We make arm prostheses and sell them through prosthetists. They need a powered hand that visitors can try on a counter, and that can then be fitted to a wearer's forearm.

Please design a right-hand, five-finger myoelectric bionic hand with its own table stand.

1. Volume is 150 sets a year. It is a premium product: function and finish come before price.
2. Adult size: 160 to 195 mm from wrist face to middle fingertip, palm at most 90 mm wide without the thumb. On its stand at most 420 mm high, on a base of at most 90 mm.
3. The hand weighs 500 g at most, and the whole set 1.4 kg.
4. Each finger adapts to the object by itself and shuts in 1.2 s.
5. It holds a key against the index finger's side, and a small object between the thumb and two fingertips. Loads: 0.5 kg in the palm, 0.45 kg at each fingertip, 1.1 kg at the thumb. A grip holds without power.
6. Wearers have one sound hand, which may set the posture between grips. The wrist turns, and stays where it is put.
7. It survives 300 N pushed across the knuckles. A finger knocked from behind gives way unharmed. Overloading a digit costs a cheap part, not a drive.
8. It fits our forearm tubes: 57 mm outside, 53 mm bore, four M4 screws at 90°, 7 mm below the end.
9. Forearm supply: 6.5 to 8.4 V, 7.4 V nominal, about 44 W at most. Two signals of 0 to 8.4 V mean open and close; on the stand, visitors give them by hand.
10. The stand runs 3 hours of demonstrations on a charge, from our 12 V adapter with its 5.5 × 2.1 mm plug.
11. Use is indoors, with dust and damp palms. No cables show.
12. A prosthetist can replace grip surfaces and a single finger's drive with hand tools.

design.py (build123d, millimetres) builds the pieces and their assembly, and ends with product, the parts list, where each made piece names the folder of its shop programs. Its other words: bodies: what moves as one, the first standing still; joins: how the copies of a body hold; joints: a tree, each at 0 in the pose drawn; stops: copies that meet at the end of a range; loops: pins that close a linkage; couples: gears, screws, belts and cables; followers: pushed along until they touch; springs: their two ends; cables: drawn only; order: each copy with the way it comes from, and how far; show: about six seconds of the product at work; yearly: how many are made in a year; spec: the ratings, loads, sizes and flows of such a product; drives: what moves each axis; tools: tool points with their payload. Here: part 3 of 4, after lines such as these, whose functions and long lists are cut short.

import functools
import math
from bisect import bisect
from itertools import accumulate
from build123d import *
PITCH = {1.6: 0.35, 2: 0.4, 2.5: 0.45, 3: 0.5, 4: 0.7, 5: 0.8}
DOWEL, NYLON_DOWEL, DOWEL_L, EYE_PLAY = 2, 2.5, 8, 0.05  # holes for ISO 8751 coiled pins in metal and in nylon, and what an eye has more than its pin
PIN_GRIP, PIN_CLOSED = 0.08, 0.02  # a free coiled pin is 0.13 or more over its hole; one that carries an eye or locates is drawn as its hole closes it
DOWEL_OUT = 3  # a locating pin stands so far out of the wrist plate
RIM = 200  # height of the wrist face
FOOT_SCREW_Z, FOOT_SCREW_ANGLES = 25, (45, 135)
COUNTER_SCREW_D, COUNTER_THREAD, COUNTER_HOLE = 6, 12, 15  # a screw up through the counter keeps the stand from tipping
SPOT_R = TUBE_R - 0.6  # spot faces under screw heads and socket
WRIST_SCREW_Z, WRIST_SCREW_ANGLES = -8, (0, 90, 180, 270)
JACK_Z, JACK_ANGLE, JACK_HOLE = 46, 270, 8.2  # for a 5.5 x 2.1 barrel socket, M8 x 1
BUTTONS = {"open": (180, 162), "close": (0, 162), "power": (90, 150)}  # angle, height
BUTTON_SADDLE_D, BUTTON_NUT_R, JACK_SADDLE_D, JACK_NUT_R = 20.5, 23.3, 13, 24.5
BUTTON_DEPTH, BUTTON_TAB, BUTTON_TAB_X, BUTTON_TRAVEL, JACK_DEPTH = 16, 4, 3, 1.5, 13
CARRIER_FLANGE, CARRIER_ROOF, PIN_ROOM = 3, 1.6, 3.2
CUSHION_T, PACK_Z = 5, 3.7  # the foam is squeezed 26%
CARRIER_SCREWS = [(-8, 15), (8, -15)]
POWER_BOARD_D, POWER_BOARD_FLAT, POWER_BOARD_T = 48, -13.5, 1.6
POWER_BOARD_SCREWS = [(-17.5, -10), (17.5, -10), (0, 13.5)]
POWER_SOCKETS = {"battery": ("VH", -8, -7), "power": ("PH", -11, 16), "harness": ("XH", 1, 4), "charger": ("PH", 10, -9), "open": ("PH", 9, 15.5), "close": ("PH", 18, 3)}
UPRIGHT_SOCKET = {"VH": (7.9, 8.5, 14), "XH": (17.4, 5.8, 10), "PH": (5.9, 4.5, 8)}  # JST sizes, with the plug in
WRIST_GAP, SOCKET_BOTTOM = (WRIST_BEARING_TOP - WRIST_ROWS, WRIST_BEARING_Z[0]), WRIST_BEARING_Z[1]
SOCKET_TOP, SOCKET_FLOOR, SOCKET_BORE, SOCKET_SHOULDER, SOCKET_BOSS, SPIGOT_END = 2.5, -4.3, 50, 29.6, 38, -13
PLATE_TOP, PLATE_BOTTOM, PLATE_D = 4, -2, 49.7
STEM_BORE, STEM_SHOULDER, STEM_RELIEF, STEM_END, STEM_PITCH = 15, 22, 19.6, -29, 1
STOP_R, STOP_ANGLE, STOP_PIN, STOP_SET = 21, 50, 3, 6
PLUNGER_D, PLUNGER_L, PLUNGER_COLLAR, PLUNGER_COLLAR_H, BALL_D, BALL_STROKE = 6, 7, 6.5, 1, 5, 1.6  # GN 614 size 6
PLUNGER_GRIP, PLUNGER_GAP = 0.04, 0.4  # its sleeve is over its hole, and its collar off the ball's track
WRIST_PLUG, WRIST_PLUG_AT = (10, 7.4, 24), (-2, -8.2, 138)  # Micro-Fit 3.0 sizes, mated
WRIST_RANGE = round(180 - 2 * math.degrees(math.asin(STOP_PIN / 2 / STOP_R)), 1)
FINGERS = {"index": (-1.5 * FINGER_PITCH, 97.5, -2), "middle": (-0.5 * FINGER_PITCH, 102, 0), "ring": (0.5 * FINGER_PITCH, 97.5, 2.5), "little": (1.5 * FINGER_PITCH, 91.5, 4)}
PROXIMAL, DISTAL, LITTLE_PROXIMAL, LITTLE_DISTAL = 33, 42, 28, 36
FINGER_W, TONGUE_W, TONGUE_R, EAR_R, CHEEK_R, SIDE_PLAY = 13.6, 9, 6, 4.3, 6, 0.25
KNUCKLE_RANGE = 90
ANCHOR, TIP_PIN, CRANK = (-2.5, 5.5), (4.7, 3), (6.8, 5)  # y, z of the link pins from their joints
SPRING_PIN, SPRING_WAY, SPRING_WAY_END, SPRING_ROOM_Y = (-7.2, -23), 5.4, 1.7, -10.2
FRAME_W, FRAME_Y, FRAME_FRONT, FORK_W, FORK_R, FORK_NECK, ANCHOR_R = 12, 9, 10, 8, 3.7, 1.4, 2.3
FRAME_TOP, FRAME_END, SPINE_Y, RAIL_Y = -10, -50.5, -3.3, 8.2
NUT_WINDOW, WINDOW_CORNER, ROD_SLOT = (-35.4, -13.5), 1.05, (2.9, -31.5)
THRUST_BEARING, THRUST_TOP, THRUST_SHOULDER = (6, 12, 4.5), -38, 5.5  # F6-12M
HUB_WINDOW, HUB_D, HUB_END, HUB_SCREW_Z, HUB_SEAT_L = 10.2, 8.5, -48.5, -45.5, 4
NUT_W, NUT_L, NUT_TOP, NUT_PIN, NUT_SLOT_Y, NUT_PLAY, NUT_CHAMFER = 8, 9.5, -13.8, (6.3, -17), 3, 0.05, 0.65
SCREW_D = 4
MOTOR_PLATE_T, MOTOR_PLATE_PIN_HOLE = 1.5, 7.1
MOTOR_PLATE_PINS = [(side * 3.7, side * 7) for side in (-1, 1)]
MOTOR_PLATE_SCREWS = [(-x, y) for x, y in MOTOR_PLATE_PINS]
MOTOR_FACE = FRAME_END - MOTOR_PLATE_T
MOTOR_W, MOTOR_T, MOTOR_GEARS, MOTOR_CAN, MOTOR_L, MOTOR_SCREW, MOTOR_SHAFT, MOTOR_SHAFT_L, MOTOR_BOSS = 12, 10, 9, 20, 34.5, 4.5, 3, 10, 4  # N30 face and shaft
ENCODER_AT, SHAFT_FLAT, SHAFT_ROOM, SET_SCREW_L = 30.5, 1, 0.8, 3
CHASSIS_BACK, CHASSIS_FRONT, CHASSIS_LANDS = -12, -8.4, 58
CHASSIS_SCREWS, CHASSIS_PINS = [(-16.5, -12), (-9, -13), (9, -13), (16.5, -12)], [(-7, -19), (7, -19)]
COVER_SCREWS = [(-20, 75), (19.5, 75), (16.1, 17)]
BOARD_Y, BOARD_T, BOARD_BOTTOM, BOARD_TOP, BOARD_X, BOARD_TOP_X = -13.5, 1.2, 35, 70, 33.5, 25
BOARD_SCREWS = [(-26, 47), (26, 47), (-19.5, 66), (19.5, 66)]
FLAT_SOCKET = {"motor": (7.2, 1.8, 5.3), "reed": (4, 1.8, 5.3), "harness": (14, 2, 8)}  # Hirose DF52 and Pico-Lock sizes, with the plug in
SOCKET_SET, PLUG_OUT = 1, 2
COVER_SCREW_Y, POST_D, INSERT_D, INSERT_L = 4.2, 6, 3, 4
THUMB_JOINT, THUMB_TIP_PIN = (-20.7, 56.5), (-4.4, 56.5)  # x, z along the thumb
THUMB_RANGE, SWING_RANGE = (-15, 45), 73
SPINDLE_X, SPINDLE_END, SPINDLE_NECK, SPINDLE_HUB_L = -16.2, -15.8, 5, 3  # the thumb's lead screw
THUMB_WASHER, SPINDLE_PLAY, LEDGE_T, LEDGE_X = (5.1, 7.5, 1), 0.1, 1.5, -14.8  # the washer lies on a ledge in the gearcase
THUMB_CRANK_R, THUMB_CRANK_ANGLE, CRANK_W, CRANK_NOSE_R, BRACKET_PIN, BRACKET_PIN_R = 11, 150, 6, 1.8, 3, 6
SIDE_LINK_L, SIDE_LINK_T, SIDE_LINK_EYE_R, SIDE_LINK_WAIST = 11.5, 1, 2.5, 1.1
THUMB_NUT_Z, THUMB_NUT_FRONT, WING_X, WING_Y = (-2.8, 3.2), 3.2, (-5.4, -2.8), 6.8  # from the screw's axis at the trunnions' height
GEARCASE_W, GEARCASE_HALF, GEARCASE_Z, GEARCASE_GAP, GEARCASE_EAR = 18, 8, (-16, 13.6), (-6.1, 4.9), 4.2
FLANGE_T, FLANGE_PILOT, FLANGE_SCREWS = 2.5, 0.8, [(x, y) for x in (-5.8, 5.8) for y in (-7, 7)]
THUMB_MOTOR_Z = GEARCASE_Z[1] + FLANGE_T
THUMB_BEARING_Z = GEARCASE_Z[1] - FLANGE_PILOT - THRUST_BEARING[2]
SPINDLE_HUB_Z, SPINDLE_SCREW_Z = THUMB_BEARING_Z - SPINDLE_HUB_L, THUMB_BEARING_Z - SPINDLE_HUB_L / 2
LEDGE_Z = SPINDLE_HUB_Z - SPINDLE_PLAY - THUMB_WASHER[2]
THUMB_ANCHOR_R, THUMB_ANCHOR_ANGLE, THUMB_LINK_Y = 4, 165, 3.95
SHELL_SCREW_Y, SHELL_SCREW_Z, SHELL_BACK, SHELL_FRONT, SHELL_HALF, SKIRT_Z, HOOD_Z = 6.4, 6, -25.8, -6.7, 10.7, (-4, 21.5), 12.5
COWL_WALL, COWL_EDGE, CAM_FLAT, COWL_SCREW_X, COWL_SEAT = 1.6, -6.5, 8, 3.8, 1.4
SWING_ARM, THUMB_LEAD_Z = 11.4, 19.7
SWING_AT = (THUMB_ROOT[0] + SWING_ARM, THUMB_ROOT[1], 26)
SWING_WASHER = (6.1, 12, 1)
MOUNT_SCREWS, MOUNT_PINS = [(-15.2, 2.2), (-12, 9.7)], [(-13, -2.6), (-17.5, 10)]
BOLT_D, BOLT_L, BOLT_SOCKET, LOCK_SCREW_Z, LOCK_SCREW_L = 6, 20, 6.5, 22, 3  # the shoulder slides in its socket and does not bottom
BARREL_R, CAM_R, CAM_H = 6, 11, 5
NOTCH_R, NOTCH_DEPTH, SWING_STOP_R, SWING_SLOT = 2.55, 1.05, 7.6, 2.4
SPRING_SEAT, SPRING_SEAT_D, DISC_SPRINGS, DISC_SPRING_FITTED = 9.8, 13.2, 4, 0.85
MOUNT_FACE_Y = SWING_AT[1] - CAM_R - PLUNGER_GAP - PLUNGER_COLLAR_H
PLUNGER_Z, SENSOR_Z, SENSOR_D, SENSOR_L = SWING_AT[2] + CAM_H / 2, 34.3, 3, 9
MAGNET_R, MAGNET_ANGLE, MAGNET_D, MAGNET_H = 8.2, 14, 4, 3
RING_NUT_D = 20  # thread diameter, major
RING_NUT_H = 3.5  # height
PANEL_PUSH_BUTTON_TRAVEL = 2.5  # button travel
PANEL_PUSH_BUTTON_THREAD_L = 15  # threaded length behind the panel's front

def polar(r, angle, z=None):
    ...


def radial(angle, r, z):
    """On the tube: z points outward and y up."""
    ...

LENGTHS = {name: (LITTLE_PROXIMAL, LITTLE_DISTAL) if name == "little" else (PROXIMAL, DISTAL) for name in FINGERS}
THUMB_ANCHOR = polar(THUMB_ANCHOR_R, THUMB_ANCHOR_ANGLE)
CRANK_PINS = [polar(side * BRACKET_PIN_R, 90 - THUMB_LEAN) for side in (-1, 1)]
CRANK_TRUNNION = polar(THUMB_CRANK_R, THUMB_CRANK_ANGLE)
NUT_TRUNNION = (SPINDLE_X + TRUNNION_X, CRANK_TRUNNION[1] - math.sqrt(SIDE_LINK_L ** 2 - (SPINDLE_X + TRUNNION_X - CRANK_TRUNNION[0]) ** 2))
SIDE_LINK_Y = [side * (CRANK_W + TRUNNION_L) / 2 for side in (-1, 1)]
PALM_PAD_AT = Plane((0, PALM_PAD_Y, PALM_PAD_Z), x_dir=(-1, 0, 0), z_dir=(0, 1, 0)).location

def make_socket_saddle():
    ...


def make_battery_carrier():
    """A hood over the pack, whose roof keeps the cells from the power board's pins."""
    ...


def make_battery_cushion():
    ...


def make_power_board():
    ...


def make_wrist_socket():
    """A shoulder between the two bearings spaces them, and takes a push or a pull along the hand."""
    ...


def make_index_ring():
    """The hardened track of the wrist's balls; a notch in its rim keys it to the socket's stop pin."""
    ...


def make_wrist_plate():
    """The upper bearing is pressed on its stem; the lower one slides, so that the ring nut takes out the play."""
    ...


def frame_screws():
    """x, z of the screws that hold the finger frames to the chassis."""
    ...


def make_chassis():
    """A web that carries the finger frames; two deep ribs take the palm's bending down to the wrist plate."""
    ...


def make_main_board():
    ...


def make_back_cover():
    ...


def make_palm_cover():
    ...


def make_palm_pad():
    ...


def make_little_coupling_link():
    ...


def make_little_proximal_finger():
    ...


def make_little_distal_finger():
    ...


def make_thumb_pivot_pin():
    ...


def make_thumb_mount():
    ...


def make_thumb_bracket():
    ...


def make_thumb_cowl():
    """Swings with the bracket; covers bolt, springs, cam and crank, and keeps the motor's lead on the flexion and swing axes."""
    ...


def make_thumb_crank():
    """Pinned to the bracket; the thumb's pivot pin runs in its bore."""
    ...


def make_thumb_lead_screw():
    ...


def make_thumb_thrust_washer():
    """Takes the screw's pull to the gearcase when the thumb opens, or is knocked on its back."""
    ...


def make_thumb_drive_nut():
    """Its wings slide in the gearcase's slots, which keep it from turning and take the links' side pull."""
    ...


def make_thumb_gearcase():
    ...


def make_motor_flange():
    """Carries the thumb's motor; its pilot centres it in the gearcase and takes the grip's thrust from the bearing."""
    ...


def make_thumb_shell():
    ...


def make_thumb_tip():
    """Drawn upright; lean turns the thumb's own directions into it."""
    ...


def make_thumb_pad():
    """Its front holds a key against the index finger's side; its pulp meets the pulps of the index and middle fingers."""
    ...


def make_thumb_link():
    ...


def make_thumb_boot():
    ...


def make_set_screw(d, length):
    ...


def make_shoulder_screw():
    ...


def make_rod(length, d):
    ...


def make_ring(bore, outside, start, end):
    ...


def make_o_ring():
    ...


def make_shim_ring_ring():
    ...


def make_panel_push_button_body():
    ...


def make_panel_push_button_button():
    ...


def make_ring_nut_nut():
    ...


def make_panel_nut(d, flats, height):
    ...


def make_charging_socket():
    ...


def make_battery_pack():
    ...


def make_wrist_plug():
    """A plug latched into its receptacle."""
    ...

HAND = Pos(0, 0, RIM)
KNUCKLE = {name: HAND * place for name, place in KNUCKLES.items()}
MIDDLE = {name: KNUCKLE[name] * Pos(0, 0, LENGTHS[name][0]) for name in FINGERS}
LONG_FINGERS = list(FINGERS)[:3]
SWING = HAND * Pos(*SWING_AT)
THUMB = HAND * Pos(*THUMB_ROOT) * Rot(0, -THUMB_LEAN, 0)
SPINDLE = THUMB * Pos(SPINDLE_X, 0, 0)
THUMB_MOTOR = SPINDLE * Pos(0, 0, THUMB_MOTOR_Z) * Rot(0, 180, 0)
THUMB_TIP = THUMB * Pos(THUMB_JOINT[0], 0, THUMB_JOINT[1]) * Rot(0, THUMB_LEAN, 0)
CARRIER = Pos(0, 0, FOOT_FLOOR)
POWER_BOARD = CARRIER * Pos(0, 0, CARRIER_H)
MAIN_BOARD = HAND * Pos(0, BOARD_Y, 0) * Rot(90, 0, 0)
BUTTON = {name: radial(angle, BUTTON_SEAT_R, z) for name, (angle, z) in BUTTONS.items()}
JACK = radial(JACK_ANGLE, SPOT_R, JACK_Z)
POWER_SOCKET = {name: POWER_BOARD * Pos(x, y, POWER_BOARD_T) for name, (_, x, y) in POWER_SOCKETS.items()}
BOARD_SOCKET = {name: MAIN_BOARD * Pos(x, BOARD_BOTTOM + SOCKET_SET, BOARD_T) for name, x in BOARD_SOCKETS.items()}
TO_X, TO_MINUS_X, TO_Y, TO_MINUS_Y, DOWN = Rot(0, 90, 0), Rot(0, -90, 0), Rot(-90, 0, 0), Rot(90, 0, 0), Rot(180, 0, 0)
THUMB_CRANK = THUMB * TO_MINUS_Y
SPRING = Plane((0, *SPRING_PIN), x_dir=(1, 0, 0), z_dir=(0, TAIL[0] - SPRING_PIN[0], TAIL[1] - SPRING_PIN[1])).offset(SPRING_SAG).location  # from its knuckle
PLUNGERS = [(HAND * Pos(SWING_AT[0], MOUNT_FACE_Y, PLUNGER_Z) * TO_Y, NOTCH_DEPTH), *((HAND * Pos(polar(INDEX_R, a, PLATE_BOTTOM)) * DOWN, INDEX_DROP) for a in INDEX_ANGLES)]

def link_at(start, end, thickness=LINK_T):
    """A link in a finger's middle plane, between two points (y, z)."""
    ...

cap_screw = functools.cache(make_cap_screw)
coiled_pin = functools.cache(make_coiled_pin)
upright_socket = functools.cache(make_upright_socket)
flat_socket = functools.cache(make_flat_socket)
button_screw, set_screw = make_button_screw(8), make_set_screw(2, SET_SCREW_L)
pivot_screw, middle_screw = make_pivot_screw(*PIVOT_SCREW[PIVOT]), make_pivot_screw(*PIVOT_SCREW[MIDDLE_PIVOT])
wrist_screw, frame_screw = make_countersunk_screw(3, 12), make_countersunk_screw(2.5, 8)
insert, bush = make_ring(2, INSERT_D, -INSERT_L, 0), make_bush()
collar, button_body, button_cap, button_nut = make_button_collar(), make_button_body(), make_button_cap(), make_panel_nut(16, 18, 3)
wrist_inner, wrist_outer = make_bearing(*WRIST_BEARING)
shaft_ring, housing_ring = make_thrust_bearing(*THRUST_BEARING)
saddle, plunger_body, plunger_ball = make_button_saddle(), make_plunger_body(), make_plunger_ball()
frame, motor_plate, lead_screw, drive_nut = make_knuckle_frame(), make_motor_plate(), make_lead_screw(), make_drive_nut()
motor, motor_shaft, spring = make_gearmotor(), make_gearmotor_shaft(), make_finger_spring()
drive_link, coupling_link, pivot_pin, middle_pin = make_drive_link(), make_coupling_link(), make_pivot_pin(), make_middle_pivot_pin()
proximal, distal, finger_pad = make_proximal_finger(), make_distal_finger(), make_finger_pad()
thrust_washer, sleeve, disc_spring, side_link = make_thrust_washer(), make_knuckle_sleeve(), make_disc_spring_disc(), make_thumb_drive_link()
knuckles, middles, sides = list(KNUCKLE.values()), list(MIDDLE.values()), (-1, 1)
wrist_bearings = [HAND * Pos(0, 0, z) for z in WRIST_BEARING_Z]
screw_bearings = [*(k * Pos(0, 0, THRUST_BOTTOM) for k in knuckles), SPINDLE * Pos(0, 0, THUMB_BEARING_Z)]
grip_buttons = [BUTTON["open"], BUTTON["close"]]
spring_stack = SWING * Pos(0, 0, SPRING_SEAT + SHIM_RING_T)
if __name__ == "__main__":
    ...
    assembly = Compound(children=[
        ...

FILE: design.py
        *[radial(a, SPOT_R, RIM + WRIST_SCREW_Z) * button_screw for a in WRIST_SCREW_ANGLES],  # Tube screw
        *[at * collar for at in BUTTON.values()],  # Button collar
        *[at * button_body for at in grip_buttons],  # Grip button
        *[at * button_cap for at in grip_buttons],  # Grip button cap
        BUTTON["power"] * make_panel_push_button_body(),  # Power switch-1
        BUTTON["power"] * make_panel_push_button_button(),  # Power switch cap-1
        *[radial(a, BUTTON_NUT_R, z) * saddle for a, z in BUTTONS.values()],  # Button saddle
        *[radial(a, BUTTON_NUT_R, z) * DOWN * button_nut for a, z in BUTTONS.values()],  # Button nut
        JACK * make_charging_socket(),  # Charging socket-1
        radial(JACK_ANGLE, JACK_NUT_R, JACK_Z) * make_socket_saddle(),  # Socket saddle-1
        radial(JACK_ANGLE, JACK_NUT_R, JACK_Z) * DOWN * make_panel_nut(8, 11, 2),  # Socket nut-1
        CARRIER * make_battery_carrier(),  # Battery carrier-1
        *[CARRIER * Pos(x, y, CARRIER_FLANGE) * cap_screw(3, 8) for x, y in CARRIER_SCREWS],  # Carrier screw
        *[POWER_BOARD * Pos(x, y, 0) * insert for x, y in POWER_BOARD_SCREWS],  # Insert
        CARRIER * Pos(0, 0, PACK_Z) * make_battery_pack(),  # Battery pack-1
        CARRIER * make_battery_cushion(),  # Battery cushion-1
        POWER_BOARD * make_power_board(),  # Power board-1
        *[POWER_BOARD * Pos(x, y, POWER_BOARD_T) * cap_screw(2, 5) for x, y in POWER_BOARD_SCREWS],  # Board screw
        POWER_SOCKET["battery"] * upright_socket("VH"),  # Power connector-1
        *[POWER_SOCKET[n] * upright_socket("PH") for n in ("charger", *BUTTONS)],  # Signal connector
        POWER_SOCKET["harness"] * upright_socket("XH"),  # Stand harness connector-1
        Pos(*WRIST_PLUG_AT) * make_wrist_plug(),  # Wrist plug-1

        HAND * make_wrist_socket(),  # Wrist socket-1
        HAND * make_wrist_plate(),  # Wrist plate-1
        *[at * wrist_inner for at in wrist_bearings],  # Wrist bearing inner
        *[at * wrist_outer for at in wrist_bearings],  # Wrist bearing outer
        HAND * make_index_ring(),  # Index ring-1
        HAND * Pos(0, 0, SOCKET_BOTTOM) * DOWN * make_ring_nut_nut(),  # Wrist ring nut-1
        HAND * make_o_ring(),  # Wrist O-ring-1
        HAND * Pos(polar(STOP_R, STOP_ANGLE + 180, SOCKET_FLOOR - STOP_SET)) * coiled_pin(DOWEL_L, STOP_PIN, PIN_GRIP),  # Wrist stop pin-1
        HAND * Pos(polar(STOP_R, STOP_ANGLE, PLATE_BOTTOM + STOP_SET)) * DOWN * coiled_pin(DOWEL_L, STOP_PIN, PIN_GRIP),  # Wrist stop pin-2
        *[at * plunger_body for at, _ in PLUNGERS],  # Ball plunger body
        *[at * Pos(0, 0, PLUNGER_COLLAR_H + PLUNGER_GAP + drop) * plunger_ball for at, drop in PLUNGERS],  # Ball plunger ball

        HAND * make_chassis(),  # Chassis-1
        *[HAND * Pos(x, y, PLATE_BOTTOM) * DOWN * wrist_screw for x, y in CHASSIS_SCREWS + MOUNT_SCREWS],  # Wrist screw
        MAIN_BOARD * make_main_board(),  # Main board-1
        *[MAIN_BOARD * Pos(x, z, BOARD_T) * cap_screw(2, 5) for x, z in BOARD_SCREWS],  # Board screw
        *[BOARD_SOCKET[n] * flat_socket("motor") for n in (*FINGERS, "thumb")],  # Motor connector
        BOARD_SOCKET["harness"] * flat_socket("harness"),  # Hand harness connector-1
        BOARD_SOCKET["reed"] * flat_socket("reed"),  # Sensor connector-1
        HAND * make_back_cover(),  # Back cover-1
        HAND * make_palm_cover(),  # Palm cover-1
        HAND * PALM_PAD_AT * make_palm_pad(),  # Palm pad-1
        *[HAND * Pos(x, CHASSIS_BACK, z) * TO_Y * insert for x, z in COVER_SCREWS],  # Insert
        *[HAND * Pos(x, COVER_SCREW_Y, z) * TO_Y * cap_screw(2, 20) for x, z in COVER_SCREWS],  # Cover screw

        *[k * frame for k in knuckles],  # Knuckle frame
        *[HAND * Pos(x, CHASSIS_BACK, z) * TO_MINUS_Y * frame_screw for x, z in frame_screws()],  # Frame screw
        *[k * Pos(-FORK_W / 2, 0, 0) * TO_X * bush for k in knuckles],  # Bush
        *[k * Pos(FORK_W / 2, 0, 0) * TO_MINUS_X * bush for k in knuckles],  # Bush
        *[k * Pos(0, 0, NUT_WINDOW[1]) * bush for k in knuckles],  # Bush
        *[k * Pos(0, 0, MOTOR_FACE) * motor for k in knuckles],  # Knuckle gearmotor

        *[k * Pos(0, 0, MOTOR_FACE) * motor_shaft for k in knuckles],  # Knuckle gearmotor shaft
        *[k * Pos(0, 0, MOTOR_FACE) * motor_plate for k in knuckles],  # Motor plate
        *[k * Pos(s * MOTOR_SCREW, 0, FRAME_END) * cap_screw(1.6, 3) for k in knuckles for s in sides],  # Motor screw
        *[k * Pos(x, y, MOTOR_FACE) * DOWN * cap_screw(2, 5) for k in knuckles for x, y in MOTOR_PLATE_SCREWS],  # Plate screw
        *[k * Pos(x, y, MOTOR_FACE) * coiled_pin(DOWEL_L) for k in knuckles for x, y in MOTOR_PLATE_PINS],  # Locating pin
        *[HAND * Pos(x, y, PLATE_TOP + DOWEL_OUT - DOWEL_L) * coiled_pin(DOWEL_L) for x, y in CHASSIS_PINS + MOUNT_PINS],  # Locating pin
        *[k * Pos(0, 0, FRAME_END) * thrust_washer for k in knuckles],  # Thrust washer
        *[k * lead_screw for k in knuckles],  # Lead screw
        *[k * Pos(SHAFT_FLAT + SET_SCREW_L, 0, HUB_SCREW_Z) * TO_X * set_screw for k in knuckles],  # Set screw
        *[at * shaft_ring for at in screw_bearings],  # Screw bearing shaft ring
        *[at * housing_ring for at in screw_bearings],  # Screw bearing housing ring
        *[k * drive_nut for k in knuckles],  # Drive nut
        *[k * link_at(NUT_PIN, CRANK) * drive_link for k in knuckles],  # Drive link
        *[k * Pos(-DOWEL_L / 2, *NUT_PIN) * TO_X * coiled_pin(DOWEL_L) for k in knuckles],  # Link pin
        *[k * Pos(-DOWEL_L / 2, *ANCHOR) * TO_X * coiled_pin(DOWEL_L) for k in knuckles],  # Link pin
        *[m * Pos(-DOWEL_L / 2, *TIP_PIN) * TO_X * coiled_pin(DOWEL_L, NYLON_DOWEL) for m in middles],  # Tip pin
        *[k * Pos(-6, *CRANK) * TO_X * coiled_pin(12, NYLON_DOWEL) for k in knuckles],  # Crank pin
        *[KNUCKLE[n] * link_at(ANCHOR, (TIP_PIN[0], PROXIMAL + TIP_PIN[1])) * coupling_link for n in LONG_FINGERS],  # Coupling link
        KNUCKLE["little"] * link_at(ANCHOR, (TIP_PIN[0], LITTLE_PROXIMAL + TIP_PIN[1])) * make_little_coupling_link(),  # Little coupling link-1
        *[KNUCKLE[n] * proximal for n in LONG_FINGERS],  # Proximal finger
        KNUCKLE["little"] * make_little_proximal_finger(),  # Little proximal finger-1
        *[k * Pos(s * FINGER_W / 2, 0, 0) * Rot(0, -90 * s, 0) * sleeve for k in knuckles for s in sides],  # Knuckle sleeve
        MIDDLE["index"] * distal,  # Index distal finger-1
        *[MIDDLE[n] * distal for n in LONG_FINGERS[1:]],  # Distal finger
        MIDDLE["little"] * make_little_distal_finger(),  # Little distal finger-1
        *[MIDDLE[n] * Pos(0, 0, LENGTHS[n][1]) * finger_pad for n in FINGERS],  # Finger pad
        *[k * SPRING * spring for k in knuckles],  # Return spring
        *[k * Pos(-FRAME_W / 2, *SPRING_PIN) * TO_X * coiled_pin(FRAME_W) for k in knuckles],  # Spring anchor pin
        *[k * Pos(FINGER_W / 2, 0, 0) * TO_X * pivot_pin for k in knuckles],  # Pivot pin
        *[k * Pos(-FINGER_W / 2, 0, 0) * TO_MINUS_X * pivot_screw for k in knuckles],  # Pivot screw
        *[m * Pos(FINGER_W / 2, 0, 0) * TO_X * middle_pin for m in middles],  # Middle pivot pin
        *[m * Pos(-FINGER_W / 2, 0, 0) * TO_MINUS_X * middle_screw for m in middles],  # Middle pivot screw

        HAND * make_thumb_mount(),  # Thumb mount-1
        SWING * make_ring(*SWING_WASHER[:2], -SWING_WASHER[2], 0),  # Swing washer-1
        SWING * make_thumb_bracket(),  # Thumb bracket-1
        SWING * make_thumb_cowl(),  # Thumb cowl-1
        SWING * Pos(COWL_SCREW_X, CAM_FLAT + COWL_SEAT, CAM_H / 2) * TO_Y * cap_screw(2, 5),  # Cowl screw-1
        SWING * Pos(0, 0, SPRING_SEAT) * make_shim_ring_ring(),  # Swing shim-1
        *[spring_stack * Pos(0, 0, k * DISC_SPRING_FITTED) * turn * disc_spring for k in range(1, DISC_SPRINGS, 2) for turn in (DOWN, Location())],  # Disc spring
        spring_stack * Pos(0, 0, DISC_SPRINGS * DISC_SPRING_FITTED - BOLT_L) * make_shoulder_screw(),  # Swing bolt-1
        HAND * Pos(SWING_AT[0], SWING_AT[1] + BOLT_D / 2 + LOCK_SCREW_L, LOCK_SCREW_Z) * TO_Y * make_set_screw(3, LOCK_SCREW_L),  # Lock screw-1
        SWING * Pos(0, -SWING_STOP_R, -5.3) * coiled_pin(DOWEL_L, DOWEL, PIN_GRIP),  # Swing stop pin-1
        SWING * Pos(polar(MAGNET_R, MAGNET_ANGLE, CAM_H - MAGNET_H)) * make_rod(MAGNET_H, MAGNET_D),  # Swing magnet-1
        HAND * Pos(SWING_AT[0], MOUNT_FACE_Y, SENSOR_Z) * TO_MINUS_Y * make_rod(SENSOR_L, SENSOR_D),  # Reed sensor-1
        THUMB_CRANK * make_thumb_crank(),  # Thumb crank-1
        *[THUMB_CRANK * Pos(x, y, BARREL_R - 0.2) * DOWN * coiled_pin(DOWEL_L, BRACKET_PIN, PIN_GRIP) for x, y in CRANK_PINS],  # Bracket pin
        THUMB_CRANK * Pos(*THUMB_ANCHOR, 0.15 - GEARCASE_GAP[1]) * coiled_pin(DOWEL_L),  # Link pin
        THUMB_CRANK * Pos(*THUMB_TIP_PIN, -7) * coiled_pin(DOWEL_L),  # Link pin
        THUMB * make_thumb_gearcase(),  # Thumb gearcase-1
        SPINDLE * Rot(0, 0, 180) * make_thumb_lead_screw(),  # Thumb lead screw-1
        SPINDLE * Pos(-SHAFT_FLAT - SET_SCREW_L, 0, SPINDLE_SCREW_Z) * TO_MINUS_X * set_screw,  # Set screw
        SPINDLE * Pos(0, 0, LEDGE_Z) * make_thumb_thrust_washer(),  # Thumb thrust washer-1
        SPINDLE * Pos(0, 0, NUT_TRUNNION[1]) * make_thumb_drive_nut(),  # Thumb drive nut-1
        *[THUMB * Pos(0, y, 0) * Rot(0, 0, -90) * link_at(NUT_TRUNNION, CRANK_TRUNNION, SIDE_LINK_T) * side_link for y in SIDE_LINK_Y],  # Thumb drive link
        SPINDLE * Pos(0, 0, GEARCASE_Z[1]) * make_motor_flange(),  # Motor flange-1
        THUMB_MOTOR * motor,  # Thumb gearmotor-1
        THUMB_MOTOR * motor_shaft,  # Thumb gearmotor shaft-1
        *[THUMB_MOTOR * Pos(s * MOTOR_SCREW, 0, MOTOR_PLATE_T) * cap_screw(1.6, 3) for s in sides],  # Motor screw
        *[SPINDLE * Pos(x, y, THUMB_MOTOR_Z) * cap_screw(2, 6) for x, y in FLANGE_SCREWS],  # Flange screw
        THUMB * Pos(0, -GEARCASE_W / 2, 0) * TO_MINUS_Y * make_thumb_pivot_pin(),  # Thumb pivot pin-1
        THUMB * Pos(0, GEARCASE_W / 2, 0) * TO_Y * pivot_screw,  # Pivot screw
        THUMB * make_thumb_shell(),  # Thumb shell-1
        *[THUMB * Pos(SHELL_BACK, s * SHELL_SCREW_Y, SHELL_SCREW_Z) * TO_MINUS_X * cap_screw(2, 5) for s in sides],  # Shell screw
        THUMB * Pos(0, THUMB_LINK_Y, 0) * Rot(0, 0, -90) * link_at(THUMB_ANCHOR, THUMB_TIP_PIN) * make_thumb_link(),  # Thumb link-1
        THUMB * make_thumb_boot(),  # Thumb boot-1
        THUMB_TIP * make_thumb_tip(),  # Thumb tip-1
        THUMB_TIP * make_thumb_pad(),  # Thumb pad-1
        THUMB_TIP * Pos(0, -FINGER_W / 2, 0) * TO_MINUS_Y * pivot_pin,  # Pivot pin
        THUMB_TIP * Pos(0, FINGER_W / 2, 0) * TO_Y * pivot_screw,  # Pivot screw
    ])


# The product

def spot(place, x=0, y=0, z=0):
    return [round(v, 4) for v in (place * Pos(x, y, z)).position]


def way(place, x=0, y=0, z=0):
    return [round(v, 6) for v in (place * Pos(x, y, z)).position - place.position]


def copies(name, *numbers):
    return [f"{name}-{n}" for n in numbers]


def made(folder, material, finish, **more):
    return {"folder": folder, "material": material, "finish": finish, **more}


def bought(name, material, finish, grams, *threads):
    return {"bought": name, "material": material, "finish": finish, "grams": grams, **({"threads": list(threads)} if threads else {})}


def thread(male, d, start, end, pitch=None):
    return {"male": male, "d": d, "pitch": pitch or PITCH[d], "from": list(start), "to": list(end)}


def put(names, direction=None, travel=30):
    return {"put": [names] if isinstance(names, str) else names, **({"from": list(direction), "travel": travel} if direction else {})}


def hinge(name, on, moves, at, axis, **more):
    return {"name": name, "type": "hinge", "on": on, "moves": moves, "at": at, "axis": axis, **more}


UP, BELOW, PALM_SIDE, BACK_SIDE = [0, 0, 1], [0, 0, -1], [0, 1, 0], [0, -1, 0]
ANODISED, GLOSS, SATIN, RUBBER = "black anodised", "#1c1d21 gloss paint", "#26282d paint", "black rubber"
AL6061, AL7075, SS303, SS304 = "aluminium 6061-T6", "aluminium 7075-T6", "stainless steel 303", "stainless steel 304"
SS420, SS301, PIN_STEEL = "stainless steel 420", "stainless spring steel 301", "hardened stainless steel 420"  # bar bought quenched and tempered; sheet bought hard-rolled
GEARMOTOR = "micro metal gear motor N30 high power, 6 V, 30:1, 1000 rpm, 0.09 N m at stall, magnetic encoder, suppressed"
MOTOR_THREADS = [thread(False, 1.6, (x, 0, 0), (x, 0, -2.2)) for x in (-MOTOR_SCREW, MOTOR_SCREW)]
GRIP_BUTTON, POWER_SWITCH = "short panel push button 16 mm, momentary, domed, 2 A", "panel push button 16 mm, latching, flush, 3 A"
PLUNGER = "ball plunger GN 614, 6 x 7, press-in with collar, stainless, heavy spring, 14 to 25 N"
SCREW_BEARING = "thrust ball bearing F6-12M 6 x 12 x 4.5, 1590 N static"

pieces = {
    "Foot": made("foot", AL6061, ANODISED, threads=[thread(False, COUNTER_SCREW_D, (0, 0, 0), (0, 0, COUNTER_THREAD), 1)]),
    "Stand tube": made("stand_tube", AL6061, ANODISED),
    "Button collar": made("button_collar", "PA12", "#b8242c paint"),
    "Button saddle": made("button_saddle", "PA12", "grey plastic"),
    "Socket saddle": made("socket_saddle", "PA12", "grey plastic"),
    "Battery carrier": made("battery_carrier", "PA12", "grey plastic"),
    "Battery cushion": made("battery_cushion", "foam", "dark grey foam"),
    "Power board": made("power_board", "FR4", "green"),
    "Wrist socket": made("wrist_socket", AL6061, ANODISED),
    "Wrist plate": made("wrist_plate", AL7075, ANODISED, threads=[thread(True, RING_NUT_D, (0, 0, STEM_END), (0, 0, SOCKET_BOTTOM + 1.5 * STEM_PITCH), STEM_PITCH)]),
    "Index ring": made("index_ring", "bearing steel 100Cr6", "blackened steel"),
    "Chassis": made("chassis", AL7075, "aluminium"),
    "Main board": made("main_board", "FR4", "green"),
    "Back cover": made("back_cover", "PA12", GLOSS),
    "Palm cover": made("palm_cover", "PA12", SATIN),
    "Palm pad": made("palm_pad", "rubber NBR", RUBBER),
    "Knuckle frame": made("knuckle_frame", AL7075, "aluminium"),
    "Motor plate": made("motor_plate", SS301, "stainless steel"),
    "Lead screw": made("lead_screw", SS420, "stainless steel", threads=[thread(True, SCREW_D, (0, 0, NUT_TOP), (0, 0, NUT_WINDOW[0]))]),
    "Drive nut": made("drive_nut", "phosphor bronze", "bronze", threads=[thread(False, SCREW_D, (0, 0, NUT_TOP), (0, 0, NUT_TOP - NUT_L))]),
    "Thrust washer": made("thrust_washer", "phosphor bronze", "bronze"),
    "Drive link": made("drive_link", "brass C260", "brass"),
    "Coupling link": made("coupling_link", SS301, "stainless steel"),
    "Little coupling link": made("little_coupling_link", SS301, "stainless steel"),
    "Proximal finger": made("proximal_finger", "PA12", SATIN),
    "Little proximal finger": made("little_proximal_finger", "PA12", SATIN),
    "Knuckle sleeve": made("knuckle_sleeve", SS303, "stainless steel"),
    "Index distal finger": made("distal_finger", "PA12", SATIN),
    "Distal finger": made("distal_finger", "PA12", GLOSS),
    "Little distal finger": made("little_distal_finger", "PA12", GLOSS),
    "Finger pad": made("finger_pad", "rubber NBR", RUBBER),
    "Pivot pin": made("pivot_pin", SS420, "stainless steel"),
    "Middle pivot pin": made("middle_pivot_pin", SS420, "stainless steel"),
    "Thumb pivot pin": made("thumb_pivot_pin", SS420, "stainless steel"),
    "Thumb mount": made("thumb_mount", AL7075, ANODISED),
    "Thumb bracket": made("thumb_bracket", AL7075, ANODISED),
    "Thumb cowl": made("thumb_cowl", "PA12", SATIN),
    "Thumb crank": made("thumb_crank", "phosphor bronze", "bronze"),
    "Thumb lead screw": made("thumb_lead_screw", SS420, "stainless steel", threads=[thread(True, SCREW_D, (0, 0, SPINDLE_END), (0, 0, LEDGE_Z - LEDGE_T))]),
    "Thumb drive nut": made("thumb_drive_nut", "phosphor bronze", "bronze", threads=[thread(False, SCREW_D, *((0, 0, z) for z in THUMB_NUT_Z))]),
    "Thumb thrust washer": made("thumb_thrust_washer", "phosphor bronze", "bronze"),
    "Thumb drive link": made("thumb_drive_link", "brass C260", "brass"),
    "Thumb gearcase": made("thumb_gearcase", AL7075, ANODISED),
    "Motor flange": made("motor_flange", AL7075, "aluminium"),
    "Thumb shell": made("thumb_shell", "PA12", SATIN),
    "Thumb tip": made("thumb_tip", "PA12", GLOSS),
    "Thumb pad": made("thumb_pad", "rubber NBR", RUBBER),
    "Thumb link": made("thumb_link", SS301, "stainless steel"),
    "Thumb boot": made("thumb_boot", "rubber NBR", RUBBER),

    # Screws go in with thread lock; lead screws, nut guides, trunnions, swing washer, shim, disc springs, ball tracks and O-ring are greased.
    "Tube screw": {"bought": "ISO7380 M4x8", "finish": "stainless steel"},
    "Carrier screw": {"bought": "ISO4762 M3x8"},
    "Board screw": {"bought": "ISO4762 M2x5"},
    "Plate screw": {"bought": "ISO4762 M2x5"},
    "Shell screw": {"bought": "ISO4762 M2x5"},
    "Cowl screw": {"bought": "ISO4762 M2x5"},
    "Flange screw": {"bought": "ISO4762 M2x6"},
    "Cover screw": {"bought": "ISO4762 M2x20"},
    "Motor screw": {"bought": "ISO4762 M1.6x3"},
    "Wrist screw": {"bought": "ISO10642 M3x12"},
    "Frame screw": {"bought": "ISO10642 M2.5x8"},
    "Set screw": {"bought": "ISO4026 M2x3"},
    "Lock screw": {"bought": "ISO4026 M3x3"},
    "Insert": {"bought": "INSERT M2x4"},
    "Link pin": bought("coiled pin ISO 8751 2 x 8, light duty, 1.5 kN", PIN_STEEL, "stainless steel", 0.09),
    "Locating pin": bought("coiled pin ISO 8751 2 x 8, light duty, 1.5 kN", PIN_STEEL, "stainless steel", 0.09),
    "Tip pin": bought("coiled pin ISO 8751 2.5 x 8, light duty, 2.3 kN", PIN_STEEL, "stainless steel", 0.14),
    "Crank pin": bought("coiled pin ISO 8751 2.5 x 12, light duty, 2.3 kN", PIN_STEEL, "stainless steel", 0.2),
    "Swing stop pin": bought("coiled pin ISO 8751 2 x 8, light duty, 1.5 kN", PIN_STEEL, "stainless steel", 0.09),
    "Wrist stop pin": bought("coiled pin ISO 8751 3 x 8, light duty, 3.3 kN", PIN_STEEL, "stainless steel", 0.2),
    "Spring anchor pin": bought("coiled pin ISO 8751 2 x 12, light duty, 1.5 kN", PIN_STEEL, "stainless steel", 0.13),
    "Bracket pin": bought("coiled pin ISO 8751 3 x 8, light duty, 3.3 kN", PIN_STEEL, "stainless steel", 0.2),
    "Swing washer": bought("thrust washer 6 x 12 x 1, sintered bronze, oil-filled", "sintered bronze", "bronze", 0.56),
    "Swing shim": bought("shim ring 6 x 12 x 0.5, steel, DIN 988", "steel strip, cold rolled", "steel", 0.333),
    "Disc spring": {**bought("disc spring DIN 2093 A, 12.5 x 6.2 x 0.7, 660 N", "spring steel 51CrV4", "phosphated, dark grey", 0.51), "flexible": True},
    "Wrist bearing inner": {"bought": "BEARING 6804"},
    "Wrist bearing outer": {"bought": "BEARING 6804"},
    "Screw bearing shaft ring": bought(SCREW_BEARING, "bearing steel", "steel", 0.8),
    "Screw bearing housing ring": bought(SCREW_BEARING, "bearing steel", "steel", 1.4),
    "Wrist O-ring": {"bought": "ORING 47.5x1.5"},
    "Swing magnet": {"bought": "MAGNET 4x3"},
    "Charging socket": {"bought": "JACK 5.5x2.1", "finish": "gold"},
    "Socket nut": bought("thin panel nut M8x1, hexagon 11, 2 thick, brass", "brass", "nickel", 0.9, thread(False, 8, (0, 0, 0), (0, 0, 2), 1)),
    "Button nut": bought("thin panel nut M16x1, hexagon 18, 3 thick, brass", "brass", "nickel", 2.1, thread(False, 16, (0, 0, 0), (0, 0, 3), 1)),
    "Pivot screw": bought("wafer head screw M1.6 x 4, head 4.5, with thread lock", SS304, "stainless steel", 0.13, thread(True, 1.6, (0, 0, 0), (0, 0, -4))),
    "Middle pivot screw": bought("wafer head screw M2 x 4, head 6, with thread lock", SS304, "stainless steel", 0.23, thread(True, 2, (0, 0, 0), (0, 0, -4))),
    "Swing bolt": bought("shoulder screw 6 x 20, M5, ISO 7379, 12.9, with thread lock", "alloy steel 12.9", "blackened steel", 8.2, thread(True, 5, (0, 0, -2.4), (0, 0, -9.5))),
    "Wrist ring nut": bought("slotted ring or lock nut M20x1, 4 slots, 27 x 3.5", "brass", "nickel", 7.6, thread(False, RING_NUT_D, (0, 0, 0), (0, 0, RING_NUT_H), STEM_PITCH)),
    "Bush": bought("wrapped composite bush 3 x 4.5 x 3", "mild steel strip with sintered bronze and PTFE lining", "tin-plated steel", 0.2),
    "Return spring": {**bought("extension spring, wire 0.6, outside 4.8, 20 coils, free length 21, 0.89 N/mm, initial tension 2.3 N, crossed loops", "spring steel", "steel", 0.7), "flexible": True},
    "Ball plunger body": bought(PLUNGER, SS304, "stainless steel", 0.55),
    "Ball plunger ball": bought(PLUNGER, "hardened steel", "hardened steel", 0.51),
    "Knuckle gearmotor": bought(GEARMOTOR, "steel", "zinc steel", 13, *MOTOR_THREADS),
    "Knuckle gearmotor shaft": bought(GEARMOTOR, "steel", "steel", 1.3),
    "Thumb gearmotor": bought(GEARMOTOR, "steel", "zinc steel", 13, *MOTOR_THREADS),
    "Thumb gearmotor shaft": bought(GEARMOTOR, "steel", "steel", 1.3),
    "Reed sensor": bought("reed sensor 3 x 9, normally open", "plastic", "black plastic", 0.15),
    "Grip button": bought(GRIP_BUTTON, SS304, "stainless steel", 9, thread(True, 16, (0, 0, 0), (0, 0, -11), 1)),
    "Grip button cap": bought(GRIP_BUTTON, SS304, "stainless steel", 2),
    "Power switch": bought(POWER_SWITCH, SS304, "stainless steel", 13.7, thread(True, 16, (0, 0, 0), (0, 0, -PANEL_PUSH_BUTTON_THREAD_L), 1)),
    "Power switch cap": bought(POWER_SWITCH, SS304, "stainless steel", 2.3),
    "Battery pack": bought("lithium-ion battery pack 2S1P, 7.4 V, 2.2 Ah, 8 A, with protection, balancer and thermistor cut-out", "lithium cells in shrink sleeve", "blue plastic", 95),
    "Power connector": bought("JST VH 2-pin header with keyed plug, 10 A", "PA6", "white plastic", 1.1),
    "Signal connector": bought("JST PH 2-pin header with keyed plug, 2 A", "PA6", "white plastic", 0.25),
    "Stand harness connector": bought("JST XH 6-pin header with keyed plug, 3 A a pin", "PA6", "white plastic", 1.1),
    "Hand harness connector": bought("Pico-Lock 1.5 6-pin socket with keyed plug, 3 A a pin", "PA6", "black plastic", 0.35),
    "Wrist plug": bought("Micro-Fit 3.0 6-pin in-line plug and receptacle, keyed, 5 A a pin", "PA6", "black plastic", 1.9),
    "Motor connector": bought("Hirose DF52 6-pin socket with keyed plug, 1.5 A", "PA6", "white plastic", 0.08),
    "Sensor connector": bought("Hirose DF52 2-pin socket with keyed plug, 2.5 A", "PA6", "white plastic", 0.04),
}

POWER_CONNECTORS = ["Power connector-1", *copies("Signal connector", 1, 2, 3, 4), "Stand harness connector-1"]
MAIN_CONNECTORS = [*copies("Motor connector", 1, 2, 3, 4, 5), "Hand harness connector-1", "Sensor connector-1"]
SWING_SPRINGS, PLATE_PINS, WRIST_PLUNGERS = copies("Disc spring", *range(1, DISC_SPRINGS + 1)), copies("Locating pin", 9, 10, 11, 12), range(2, len(PLUNGERS) + 1)
bodies = {
    "stand": ["Foot-1"],
    "palm": ["Wrist plate-1", *copies("Wrist bearing inner", 1, 2), "Wrist ring nut-1", "Wrist O-ring-1", "Wrist stop pin-2", "Chassis-1", *copies("Wrist screw", 1, 2, 3, 4, 5, 6),
             "Main board-1", *copies("Board screw", 4, 5, 6, 7), *MAIN_CONNECTORS, "Back cover-1", "Palm cover-1", "Palm pad-1", *copies("Insert", 4, 5, 6), *copies("Cover screw", 1, 2, 3),
             "Thumb mount-1", "Swing bolt-1", "Lock screw-1", "Swing washer-1", "Swing shim-1", *SWING_SPRINGS, "Swing stop pin-1", "Reed sensor-1",
             *copies("Ball plunger body", 1, *WRIST_PLUNGERS), *PLATE_PINS],
    "detent ball": ["Ball plunger ball-1"],
    **{f"wrist ball {n - 1}": [f"Ball plunger ball-{n}"] for n in WRIST_PLUNGERS},
    "thumb bracket": ["Thumb bracket-1", "Thumb cowl-1", "Cowl screw-1", "Swing magnet-1", "Thumb crank-1", *copies("Bracket pin", 1, 2), "Link pin-9"],
    "thumb": ["Thumb gearcase-1", "Screw bearing housing ring-5", "Thumb thrust washer-1", "Motor flange-1", "Thumb gearmotor-1", *copies("Motor screw", 9, 10), *copies("Flange screw", 1, 2, 3, 4),
              "Thumb pivot pin-1", "Thumb shell-1", *copies("Shell screw", 1, 2), "Thumb boot-1", "Pivot pin-5", *copies("Pivot screw", 5, 6)],
    "thumb spindle": ["Thumb lead screw-1", "Set screw-5", "Thumb gearmotor shaft-1", "Screw bearing shaft ring-5"],
    "thumb nut": ["Thumb drive nut-1"],
    **{f"thumb rod {n}": [f"Thumb drive link-{n}"] for n in (1, 2)},
    "thumb tip": ["Thumb tip-1", "Thumb pad-1", "Link pin-10"],
    "thumb link": ["Thumb link-1"],
}
joins = [
    # The inserts are knurled, and melted into the nylon
    *[[c, "Battery carrier-1", "press"] for c in copies("Insert", 1, 2, 3)], *[[c, "Back cover-1", "press"] for c in copies("Insert", 4, 5, 6)],
    *[[c, "Power board-1", "solder"] for c in POWER_CONNECTORS], *[[c, "Main board-1", "solder"] for c in MAIN_CONNECTORS],
    # The lower wrist bearing is a push fit on the stem; the ring nut, turned up with 0.3 N m and thread lock, holds it and preloads the pair
    *[[c, "Wrist socket-1", "press"] for c in (*copies("Wrist bearing outer", 1, 2), "Wrist stop pin-1")],
    *[[c, "Wrist plate-1", "press"] for c in ("Wrist bearing inner-1", "Wrist stop pin-2", *PLATE_PINS, *copies("Ball plunger body", *WRIST_PLUNGERS))],
    ["Index ring-1", "Wrist socket-1", "glue"], ["Battery cushion-1", "Foot-1", "glue"], ["Palm pad-1", "Palm cover-1", "glue"],
    ["Swing stop pin-1", "Thumb mount-1", "press"], ["Reed sensor-1", "Thumb mount-1", "glue"], ["Swing magnet-1", "Thumb bracket-1", "glue"],
    *[[c, piece, "press"] for c in copies("Bracket pin", 1, 2) for piece in ("Thumb bracket-1", "Thumb crank-1")],
    ["Ball plunger body-1", "Thumb mount-1", "press"], ["Link pin-9", "Thumb crank-1", "press"], ["Link pin-10", "Thumb tip-1", "press"],
    ["Screw bearing shaft ring-5", "Thumb lead screw-1", "press"],
    ["Thumb boot-1", "Thumb shell-1", "glue"], ["Thumb pad-1", "Thumb tip-1", "glue"],  # boot and pads wear, and peel off their contact adhesive
]
DETENTS = {"detent": ("detent ball", "Thumb bracket-1"), **{f"wrist detent {n - 1}": (f"wrist ball {n - 1}", "Index ring-1") for n in WRIST_PLUNGERS}}
joints = [
    # Four balls index the wrist every 20 degrees and hold 1.3 N m; the O-ring, squeezed 17%, is a wiper and adds up to 0.7 N m.
    hinge("wrist", "stand", "palm", spot(HAND), UP, range=[-WRIST_RANGE, WRIST_RANGE], holds_by=["Wrist O-ring-1", "Wrist socket-1"]),
    # The bolt is turned down until the swing takes 0.4 N m, at about 460 N on the disc springs, and is then locked; the ball adds 0.3 N m at each end.
    hinge("thumb swing", "palm", "thumb bracket", spot(SWING, z=SPRING_SEAT / 2), BELOW, range=[0, SWING_RANGE], holds_by=["Swing shim-1", "Thumb bracket-1"]),
    *[{"name": name, "type": "slide", "on": "palm", "moves": ball, "at": spot(at), "axis": way(at, z=-1), "range": [round(PLUNGER_GAP + drop - end, 2) for end in (BALL_STROKE, 0)]}
      for (name, (ball, _)), (at, drop) in zip(DETENTS.items(), PLUNGERS)],
    hinge("thumb flexion", "thumb bracket", "thumb", spot(THUMB), PALM_SIDE, range=list(THUMB_RANGE)),
    hinge("thumb spindle", "thumb", "thumb spindle", spot(SPINDLE, z=THUMB_BEARING_Z), way(SPINDLE, z=1)),
    {"name": "thumb nut", "type": "slide", "on": "thumb", "moves": "thumb nut", "at": spot(SPINDLE, z=NUT_TRUNNION[1]), "axis": way(SPINDLE, z=-1)},
    *[hinge(f"thumb rod pin {n}", "thumb nut", f"thumb rod {n}", spot(THUMB, NUT_TRUNNION[0], y, NUT_TRUNNION[1]), PALM_SIDE) for n, y in enumerate(SIDE_LINK_Y, 1)],
    hinge("thumb tip joint", "thumb", "thumb tip", spot(THUMB_TIP), PALM_SIDE),
    hinge("thumb link pin", "thumb bracket", "thumb link", spot(THUMB, THUMB_ANCHOR[0], THUMB_LINK_Y, THUMB_ANCHOR[1]), PALM_SIDE),
]
loops = [{"between": ["thumb link", "thumb tip"], "at": spot(THUMB, THUMB_TIP_PIN[0], THUMB_LINK_Y, THUMB_TIP_PIN[1]), "axis": PALM_SIDE},
         *[{"between": [f"thumb rod {n}", "thumb bracket"], "at": spot(THUMB, CRANK_TRUNNION[0], y, CRANK_TRUNNION[1]), "axis": PALM_SIDE} for n, y in enumerate(SIDE_LINK_Y, 1)]]
couples = [{"follows": "thumb spindle", "drive": "thumb nut", "ratio": 360 / PITCH[SCREW_D], "between": ["Thumb lead screw-1", "Thumb drive nut-1"]}]
# Rated torques are for 0.8 A, a third of the motors' stall current; the screws hold a grip without current.
# At the drivers' limit of 1.2 A the thumb's screw pulls 110 N on a lever of 12.3 mm where it grips (9.4 at full flexion): 1.35 N m, or 19 N at the pad.
drives = [{"joint": "thumb flexion", "by": ["Thumb gearmotor-1", "Thumb gearmotor shaft-1"], "rated": 0.85, "peak": 1.35, "speed": 55}]
order = []

for name, switch, travel in (("open", "Grip button cap-1", BUTTON_TRAVEL), ("close", "Grip button cap-2", BUTTON_TRAVEL), ("power", "Power switch cap-1", PANEL_PUSH_BUTTON_TRAVEL)):
    bodies[f"{name} button"] = [switch]
    joints.append({"name": f"{name} button", "type": "slide", "on": "stand", "moves": f"{name} button", "at": spot(BUTTON[name]), "axis": way(BUTTON[name], z=-1), "range": [0, travel]})

SEGMENTS = {"index": ("Proximal finger-1", "Index distal finger-1", "Coupling link-1"), "middle": ("Proximal finger-2", "Distal finger-1", "Coupling link-2"),
            "ring": ("Proximal finger-3", "Distal finger-2", "Coupling link-3"), "little": ("Little proximal finger-1", "Little distal finger-1", "Little coupling link-1")}


def add_finger(n, name):
    """Bodies, joints, drive and order of assembly of one finger module."""
    k, m, (first, outer, link) = KNUCKLE[name], MIDDLE[name], SEGMENTS[name]
    frame, screw, nut, rod, plate, washer, pad_ = (f"{piece}-{n}" for piece in ("Knuckle frame", "Lead screw", "Drive nut", "Drive link", "Motor plate", "Thrust washer", "Finger pad"))
    motor, shaft, inner, ring, grub, crank = (f"{piece}-{n}" for piece in ("Knuckle gearmotor", "Knuckle gearmotor shaft", "Screw bearing shaft ring", "Screw bearing housing ring", "Set screw", "Crank pin"))
    bushes, (nut_pin, anchor), tip_pin = copies("Bush", n, n + 4, n + 8), copies("Link pin", n, n + 4), f"Tip pin-{n}"
    spring, spring_pin = f"Return spring-{n}", f"Spring anchor pin-{n}"
    pivots, pivot_screws = [f"Pivot pin-{n}", f"Middle pivot pin-{n}"], [f"Pivot screw-{n}", f"Middle pivot screw-{n}"]
    motor_screws, plate_screws, plate_pins, seat_screws, sleeves = (copies(piece, 2 * n - 1, 2 * n) for piece in ("Motor screw", "Plate screw", "Locating pin", "Frame screw", "Knuckle sleeve"))
    right, left, out, back = way(k, x=1), way(k, x=-1), way(k, z=1), way(k, z=-1)
    down_link = way(k * link_at(ANCHOR, (TIP_PIN[0], LENGTHS[name][0] + TIP_PIN[1])), x=-1)
    bodies["palm"] += [frame, *bushes, motor, plate, washer, ring, anchor, spring, spring_pin, *motor_screws, *plate_screws, *plate_pins, *seat_screws]
    bodies.update({f"{name} finger": [first, crank, *sleeves, *pivots, *pivot_screws], f"{name} fingertip": [outer, tip_pin, pad_], f"{name} coupler": [link],
                   f"{name} rod": [rod], f"{name} nut": [nut, nut_pin], f"{name} screw": [screw, shaft, inner, grub]})
    joins.extend([*[[c, frame, "press"] for c in (*bushes, *plate_pins, anchor, spring_pin)], [inner, screw, "press"], [nut_pin, nut, "press"], [crank, first, "press"], [tip_pin, outer, "press"],
                  [pad_, outer, "glue"], *[[c, first, "glue"] for c in sleeves]])
    joints.extend([
        hinge(f"{name} knuckle", "palm", f"{name} finger", spot(k), left, range=[0, KNUCKLE_RANGE]),
        hinge(f"{name} middle joint", f"{name} finger", f"{name} fingertip", spot(m), left),
        hinge(f"{name} coupler pin", "palm", f"{name} coupler", spot(k, 0, *ANCHOR), left),
        {"name": f"{name} nut", "type": "slide", "on": "palm", "moves": f"{name} nut", "at": spot(k, z=NUT_TOP - NUT_L / 2), "axis": back},
        hinge(f"{name} rod pin", f"{name} nut", f"{name} rod", spot(k, 0, *NUT_PIN), left),
        hinge(f"{name} screw", "palm", f"{name} screw", spot(k, z=THRUST_TOP), out),
    ])
    loops.extend([{"between": [f"{name} coupler", f"{name} fingertip"], "at": spot(m, 0, *TIP_PIN), "axis": left}, {"between": [f"{name} rod", f"{name} finger"], "at": spot(k, 0, *CRANK), "axis": left}])
    couples.append({"follows": f"{name} screw", "drive": f"{name} nut", "ratio": 360 / PITCH[SCREW_D], "between": [screw, nut]})
    # At 1.2 A the gearmotor gives 0.041 N m; greased thread and guide at 30% make 110 N of it, and the crank 0.74 N m on the open finger and 0.9 on the half-shut one.
    # The rated load, through both joints and against the spring, asks 0.45 N m of the open finger.
    drives.append({"joint": f"{name} knuckle", "by": [motor, shaft], "rated": 0.47, "peak": 0.74, "speed": 90})
    order.extend([
        # The thrust bearing comes apart: its shaft ring is pressed on the bare screw, whose hub stands on the anvil, so that no force passes balls or motor.
        {"group": f"{name} lead screw", "steps": [put(screw), put(inner, out, 40)]},
        {"group": f"{name} spindle", "steps": [put([motor, shaft]), put(plate, out), put(motor_screws, out), put(washer, out), put(f"@{name} lead screw", out), put(grub, right)]},
        {"group": f"{name} digit", "steps": [put(first), put(link, down_link, 50), put(outer, out), put(pad_, PALM_SIDE), put(tip_pin, left),
                                             put(pivots[1], right), put(pivot_screws[1], left), put(sleeves[0], left), put(sleeves[1], right)]},
        {"group": f"{name} module", "steps": [
            put(frame), put(bushes[0], left), put(bushes[1], right), put(bushes[2], back, 45), put(plate_pins, back), put(ring, back), put(nut, right), put(f"@{name} spindle", back, 45),
            put(plate_screws, back, 45), put(rod, PALM_SIDE), put(nut_pin, right), put(f"@{name} digit", out), put(pivots[0], right), put(pivot_screws[0], left), put(anchor, right), put(crank, right),
            put(spring, BACK_SIDE), put(spring_pin, right)]},
    ])


for number, finger in enumerate(FINGERS, 1):
    add_finger(number, finger)

ALONG_THUMB, DOWN_THUMB, THUMB_BACK = way(THUMB, z=1), way(THUMB, z=-1), way(THUMB, x=-1)
order += [
    {"group": "thumb lead screw", "steps": [put("Thumb lead screw-1"), put("Screw bearing shaft ring-5", ALONG_THUMB)]},  # pressed with the hub on a hollow anvil
    {"group": "thumb drive", "steps": [
        put(["Thumb gearmotor-1", "Thumb gearmotor shaft-1"]), put("Motor flange-1", DOWN_THUMB), put(copies("Motor screw", 9, 10), DOWN_THUMB),
        put("Screw bearing housing ring-5", DOWN_THUMB), put("@thumb lead screw", DOWN_THUMB), put("Set screw-5", THUMB_BACK)]},
    {"group": "swing bracket", "steps": [
        put("Thumb bracket-1"), put("Swing magnet-1", UP), put(copies("Bracket pin", 1, 2), PALM_SIDE), put("Thumb crank-1", PALM_SIDE), put("Link pin-9", PALM_SIDE), put("Thumb link-1", PALM_SIDE),
        put("Thumb drive link-1", BACK_SIDE), put("Thumb drive nut-1", PALM_SIDE), put("Thumb drive link-2", PALM_SIDE)]},
    {"group": "thumb unit", "steps": [
        put("Thumb gearcase-1"), put("@swing bracket", DOWN_THUMB, 80), put("Thumb pivot pin-1", BACK_SIDE), put("Pivot screw-5", PALM_SIDE),
        put("Thumb thrust washer-1", ALONG_THUMB, 60), put("@thumb drive", ALONG_THUMB, 80), put(copies("Flange screw", 1, 2, 3, 4), ALONG_THUMB, 55),
        put("Thumb shell-1", ALONG_THUMB, 65), put(copies("Shell screw", 1, 2), THUMB_BACK),
        put("Thumb tip-1", ALONG_THUMB), put("Pivot pin-5", BACK_SIDE), put("Pivot screw-6", PALM_SIDE), put("Link pin-10", PALM_SIDE),
        put("Thumb pad-1", way(THUMB_TIP, x=1)), put("Thumb boot-1", THUMB_BACK)]},
    {"group": "wrist housing", "steps": [
        put("Wrist socket-1"), *[put([f"Wrist bearing inner-{n}", f"Wrist bearing outer-{n}"], end) for n, end in ((1, UP), (2, BELOW))], put("Wrist stop pin-1", UP), put("Index ring-1", UP)]},
    {"group": "mount", "steps": [put("Thumb mount-1"), put(["Ball plunger body-1", "Ball plunger ball-1"], PALM_SIDE), put("Swing stop pin-1", UP), put("Reed sensor-1", BACK_SIDE)]},
    {"group": "controller", "steps": [put("Main board-1"), put(MAIN_CONNECTORS, BACK_SIDE)]},
    {"group": "back", "steps": [put("Back cover-1"), put(copies("Insert", 4, 5, 6), PALM_SIDE)]},

    {"group": "hand", "steps": [
        put("Wrist plate-1"), put("Wrist stop pin-2", BELOW), *[put([f"Ball plunger body-{n}", f"Ball plunger ball-{n}"], BELOW) for n in WRIST_PLUNGERS],
        put("Wrist O-ring-1", BELOW), put(PLATE_PINS, UP), put("Chassis-1", UP), put(copies("Wrist screw", 1, 2, 3, 4), BELOW),
        *[step for n, name in enumerate(FINGERS, 1) for step in (put(f"@{name} module", PALM_SIDE, 40), put(copies("Frame screw", 2 * n - 1, 2 * n), BACK_SIDE))],
        {"put": ["@mount"], "path": [[0, 0, DOWEL_OUT + 0.3], [0, 40, 0]]}, put(copies("Wrist screw", 5, 6), BELOW), put("@wrist housing", BELOW), put("Wrist ring nut-1", BELOW),
        put("@controller", BACK_SIDE), put(copies("Board screw", 4, 5, 6, 7), BACK_SIDE), put("Palm cover-1", PALM_SIDE, 50), put("Palm pad-1", PALM_SIDE),
        put("Swing washer-1", UP), {"put": ["@thumb unit"], "path": [[0, 0, 3.2], [0, 40, 0]]}, put("Swing shim-1", UP), *[put(c, UP) for c in SWING_SPRINGS], put("Swing bolt-1", UP, 40),
        put("Lock screw-1", PALM_SIDE), put("Thumb cowl-1", PALM_SIDE), put("Cowl screw-1", PALM_SIDE), put("@back", BACK_SIDE, 40), put(copies("Cover screw", 1, 2, 3), PALM_SIDE, 50)]},
    {"group": "supply", "steps": [put("Power board-1"), put(POWER_CONNECTORS, UP)]},
    {"group": "column", "steps": [
        put("Stand tube-1"), put("Charging socket-1", way(JACK, z=1)), *[{"put": [c], "path": [way(JACK, z=-15), [0, 0, -50]]} for c in ("Socket saddle-1", "Socket nut-1")],
        *[step for n, name, unit, reach in ((1, "open", ["Grip button-1", "Grip button cap-1"], 20), (2, "close", ["Grip button-2", "Grip button cap-2"], 20), (3, "power", ["Power switch-1", "Power switch cap-1"], 32))
          for step in (put(f"Button collar-{n}", way(BUTTON[name], z=1)), put(unit, way(BUTTON[name], z=1)),
                       *[{"put": [f"Button {piece}-{n}"], "path": [way(BUTTON[name], z=-reach), [0, 0, 80]]} for piece in ("saddle", "nut")])]]},
    {"group": "battery", "steps": [put("Battery carrier-1"), put(copies("Insert", 1, 2, 3), UP), put("Battery pack-1", BELOW, 80)]},
    put("Foot-1"), put("Battery cushion-1", UP), put("@battery", UP), put(copies("Carrier screw", 1, 2), UP, 90),
    put("@supply", UP), put(copies("Board screw", 1, 2, 3), UP), put("@column", UP, 110),
    *[put(f"Tube screw-{n}", polar(1, a, 0)) for n, a in enumerate(FOOT_SCREW_ANGLES, 1)],
    put("Wrist plug-1", UP, 60), put("@hand", UP), *[put(f"Tube screw-{n}", polar(1, a, 0)) for n, a in enumerate(WRIST_SCREW_ANGLES, 3)],
]


def lead(d, colour, *points):
    return {"d": d, "finish": f"{colour} rubber", "through": [[on, list(at), list(heading)] for on, at, heading in points]}


def plug(name, x=0):
    """Where a lead enters its plug on the main board."""
    return ("palm", spot(BOARD_SOCKET[name], x, -PLUG_OUT, FLAT_SOCKET.get(name, FLAT_SOCKET["motor"])[1] / 2), UP)


def header(name, x=0, heading=BELOW):
    """Where a wire enters its plug on the power board."""
    return ("stand", spot(POWER_SOCKET[name], x, 0, UPRIGHT_SOCKET[POWER_SOCKETS[name][0]][2]), heading)


def in_palm(x, y, z, *heading):
    return ("palm", spot(HAND, x, y, z), heading)


def in_thumb(x, y, z, *heading):
    return ("thumb", spot(THUMB, x, y, z), way(THUMB, *heading))


def on_bracket(x, y, z, *heading):
    return ("thumb bracket", spot(SWING, x, y, z), heading)


def coil(radius, start, end, z_start, z_end):
    """Spare length, which lets a lead be plugged in before the tube goes over the power board."""
    steps, rise = round(abs(end - start) / 45), (z_end - z_start) / math.radians(abs(end - start))
    return [("stand", spot(Pos(polar(radius, angle, z_start + (z_end - z_start) * k / steps))), spot(Pos(polar(radius, angle + math.copysign(90, end - start), rise))))
            for k in range(steps + 1) for angle in [start + (end - start) * k / steps]]


def encoder(name):
    return ("palm", spot(KNUCKLE[name], 0, -MOTOR_T / 2, MOTOR_FACE - ENCODER_AT), BACK_SIDE)


# Rails
#   VBAT  7.4 V (6.5 to 8.4), 6 A at most: battery pack, 8 A fuse and transistor Q1 on the power board, two harness cores for each pole.
#         The power switch works Q1's gate, which cuts this rail, and so all drives; a prosthetic hand has no other stop button.
#   +3V3  3.3 V, 60 mA: regulator U5 on the main board, for the controller and the five encoders.
#   CHG   12 V (10 to 20) from a plug-in adapter: charging socket, diode, step-down charger U1 and resettable fuse on the power board; the pack gets 1 A up to 8.4 V.
# Motors, each limited to 1.2 A and pulsed down to 6 V; a digit finds the stop at its open end at low duty.
#   A six-core lead carries the motor's pair, +3V3, ground and the encoder's A and B for controller U1.
#   index: U2 bridge A. thumb: U2 bridge B. middle: U3 bridge A. ring: U4 bridge A. little: U4 bridge B. The screws lock themselves: no brakes.
# Inputs
#   OPEN and CLOSE: 0 to 8.4 V, a harness core each to U1's analogue inputs. On the stand the two buttons raise them; on an arm, two electrodes on the same wrist plug.
#   Reed sensor: two wires to a plug of its own.
LEAD_OUT = SWING_AT[2] + THUMB_LEAD_Z
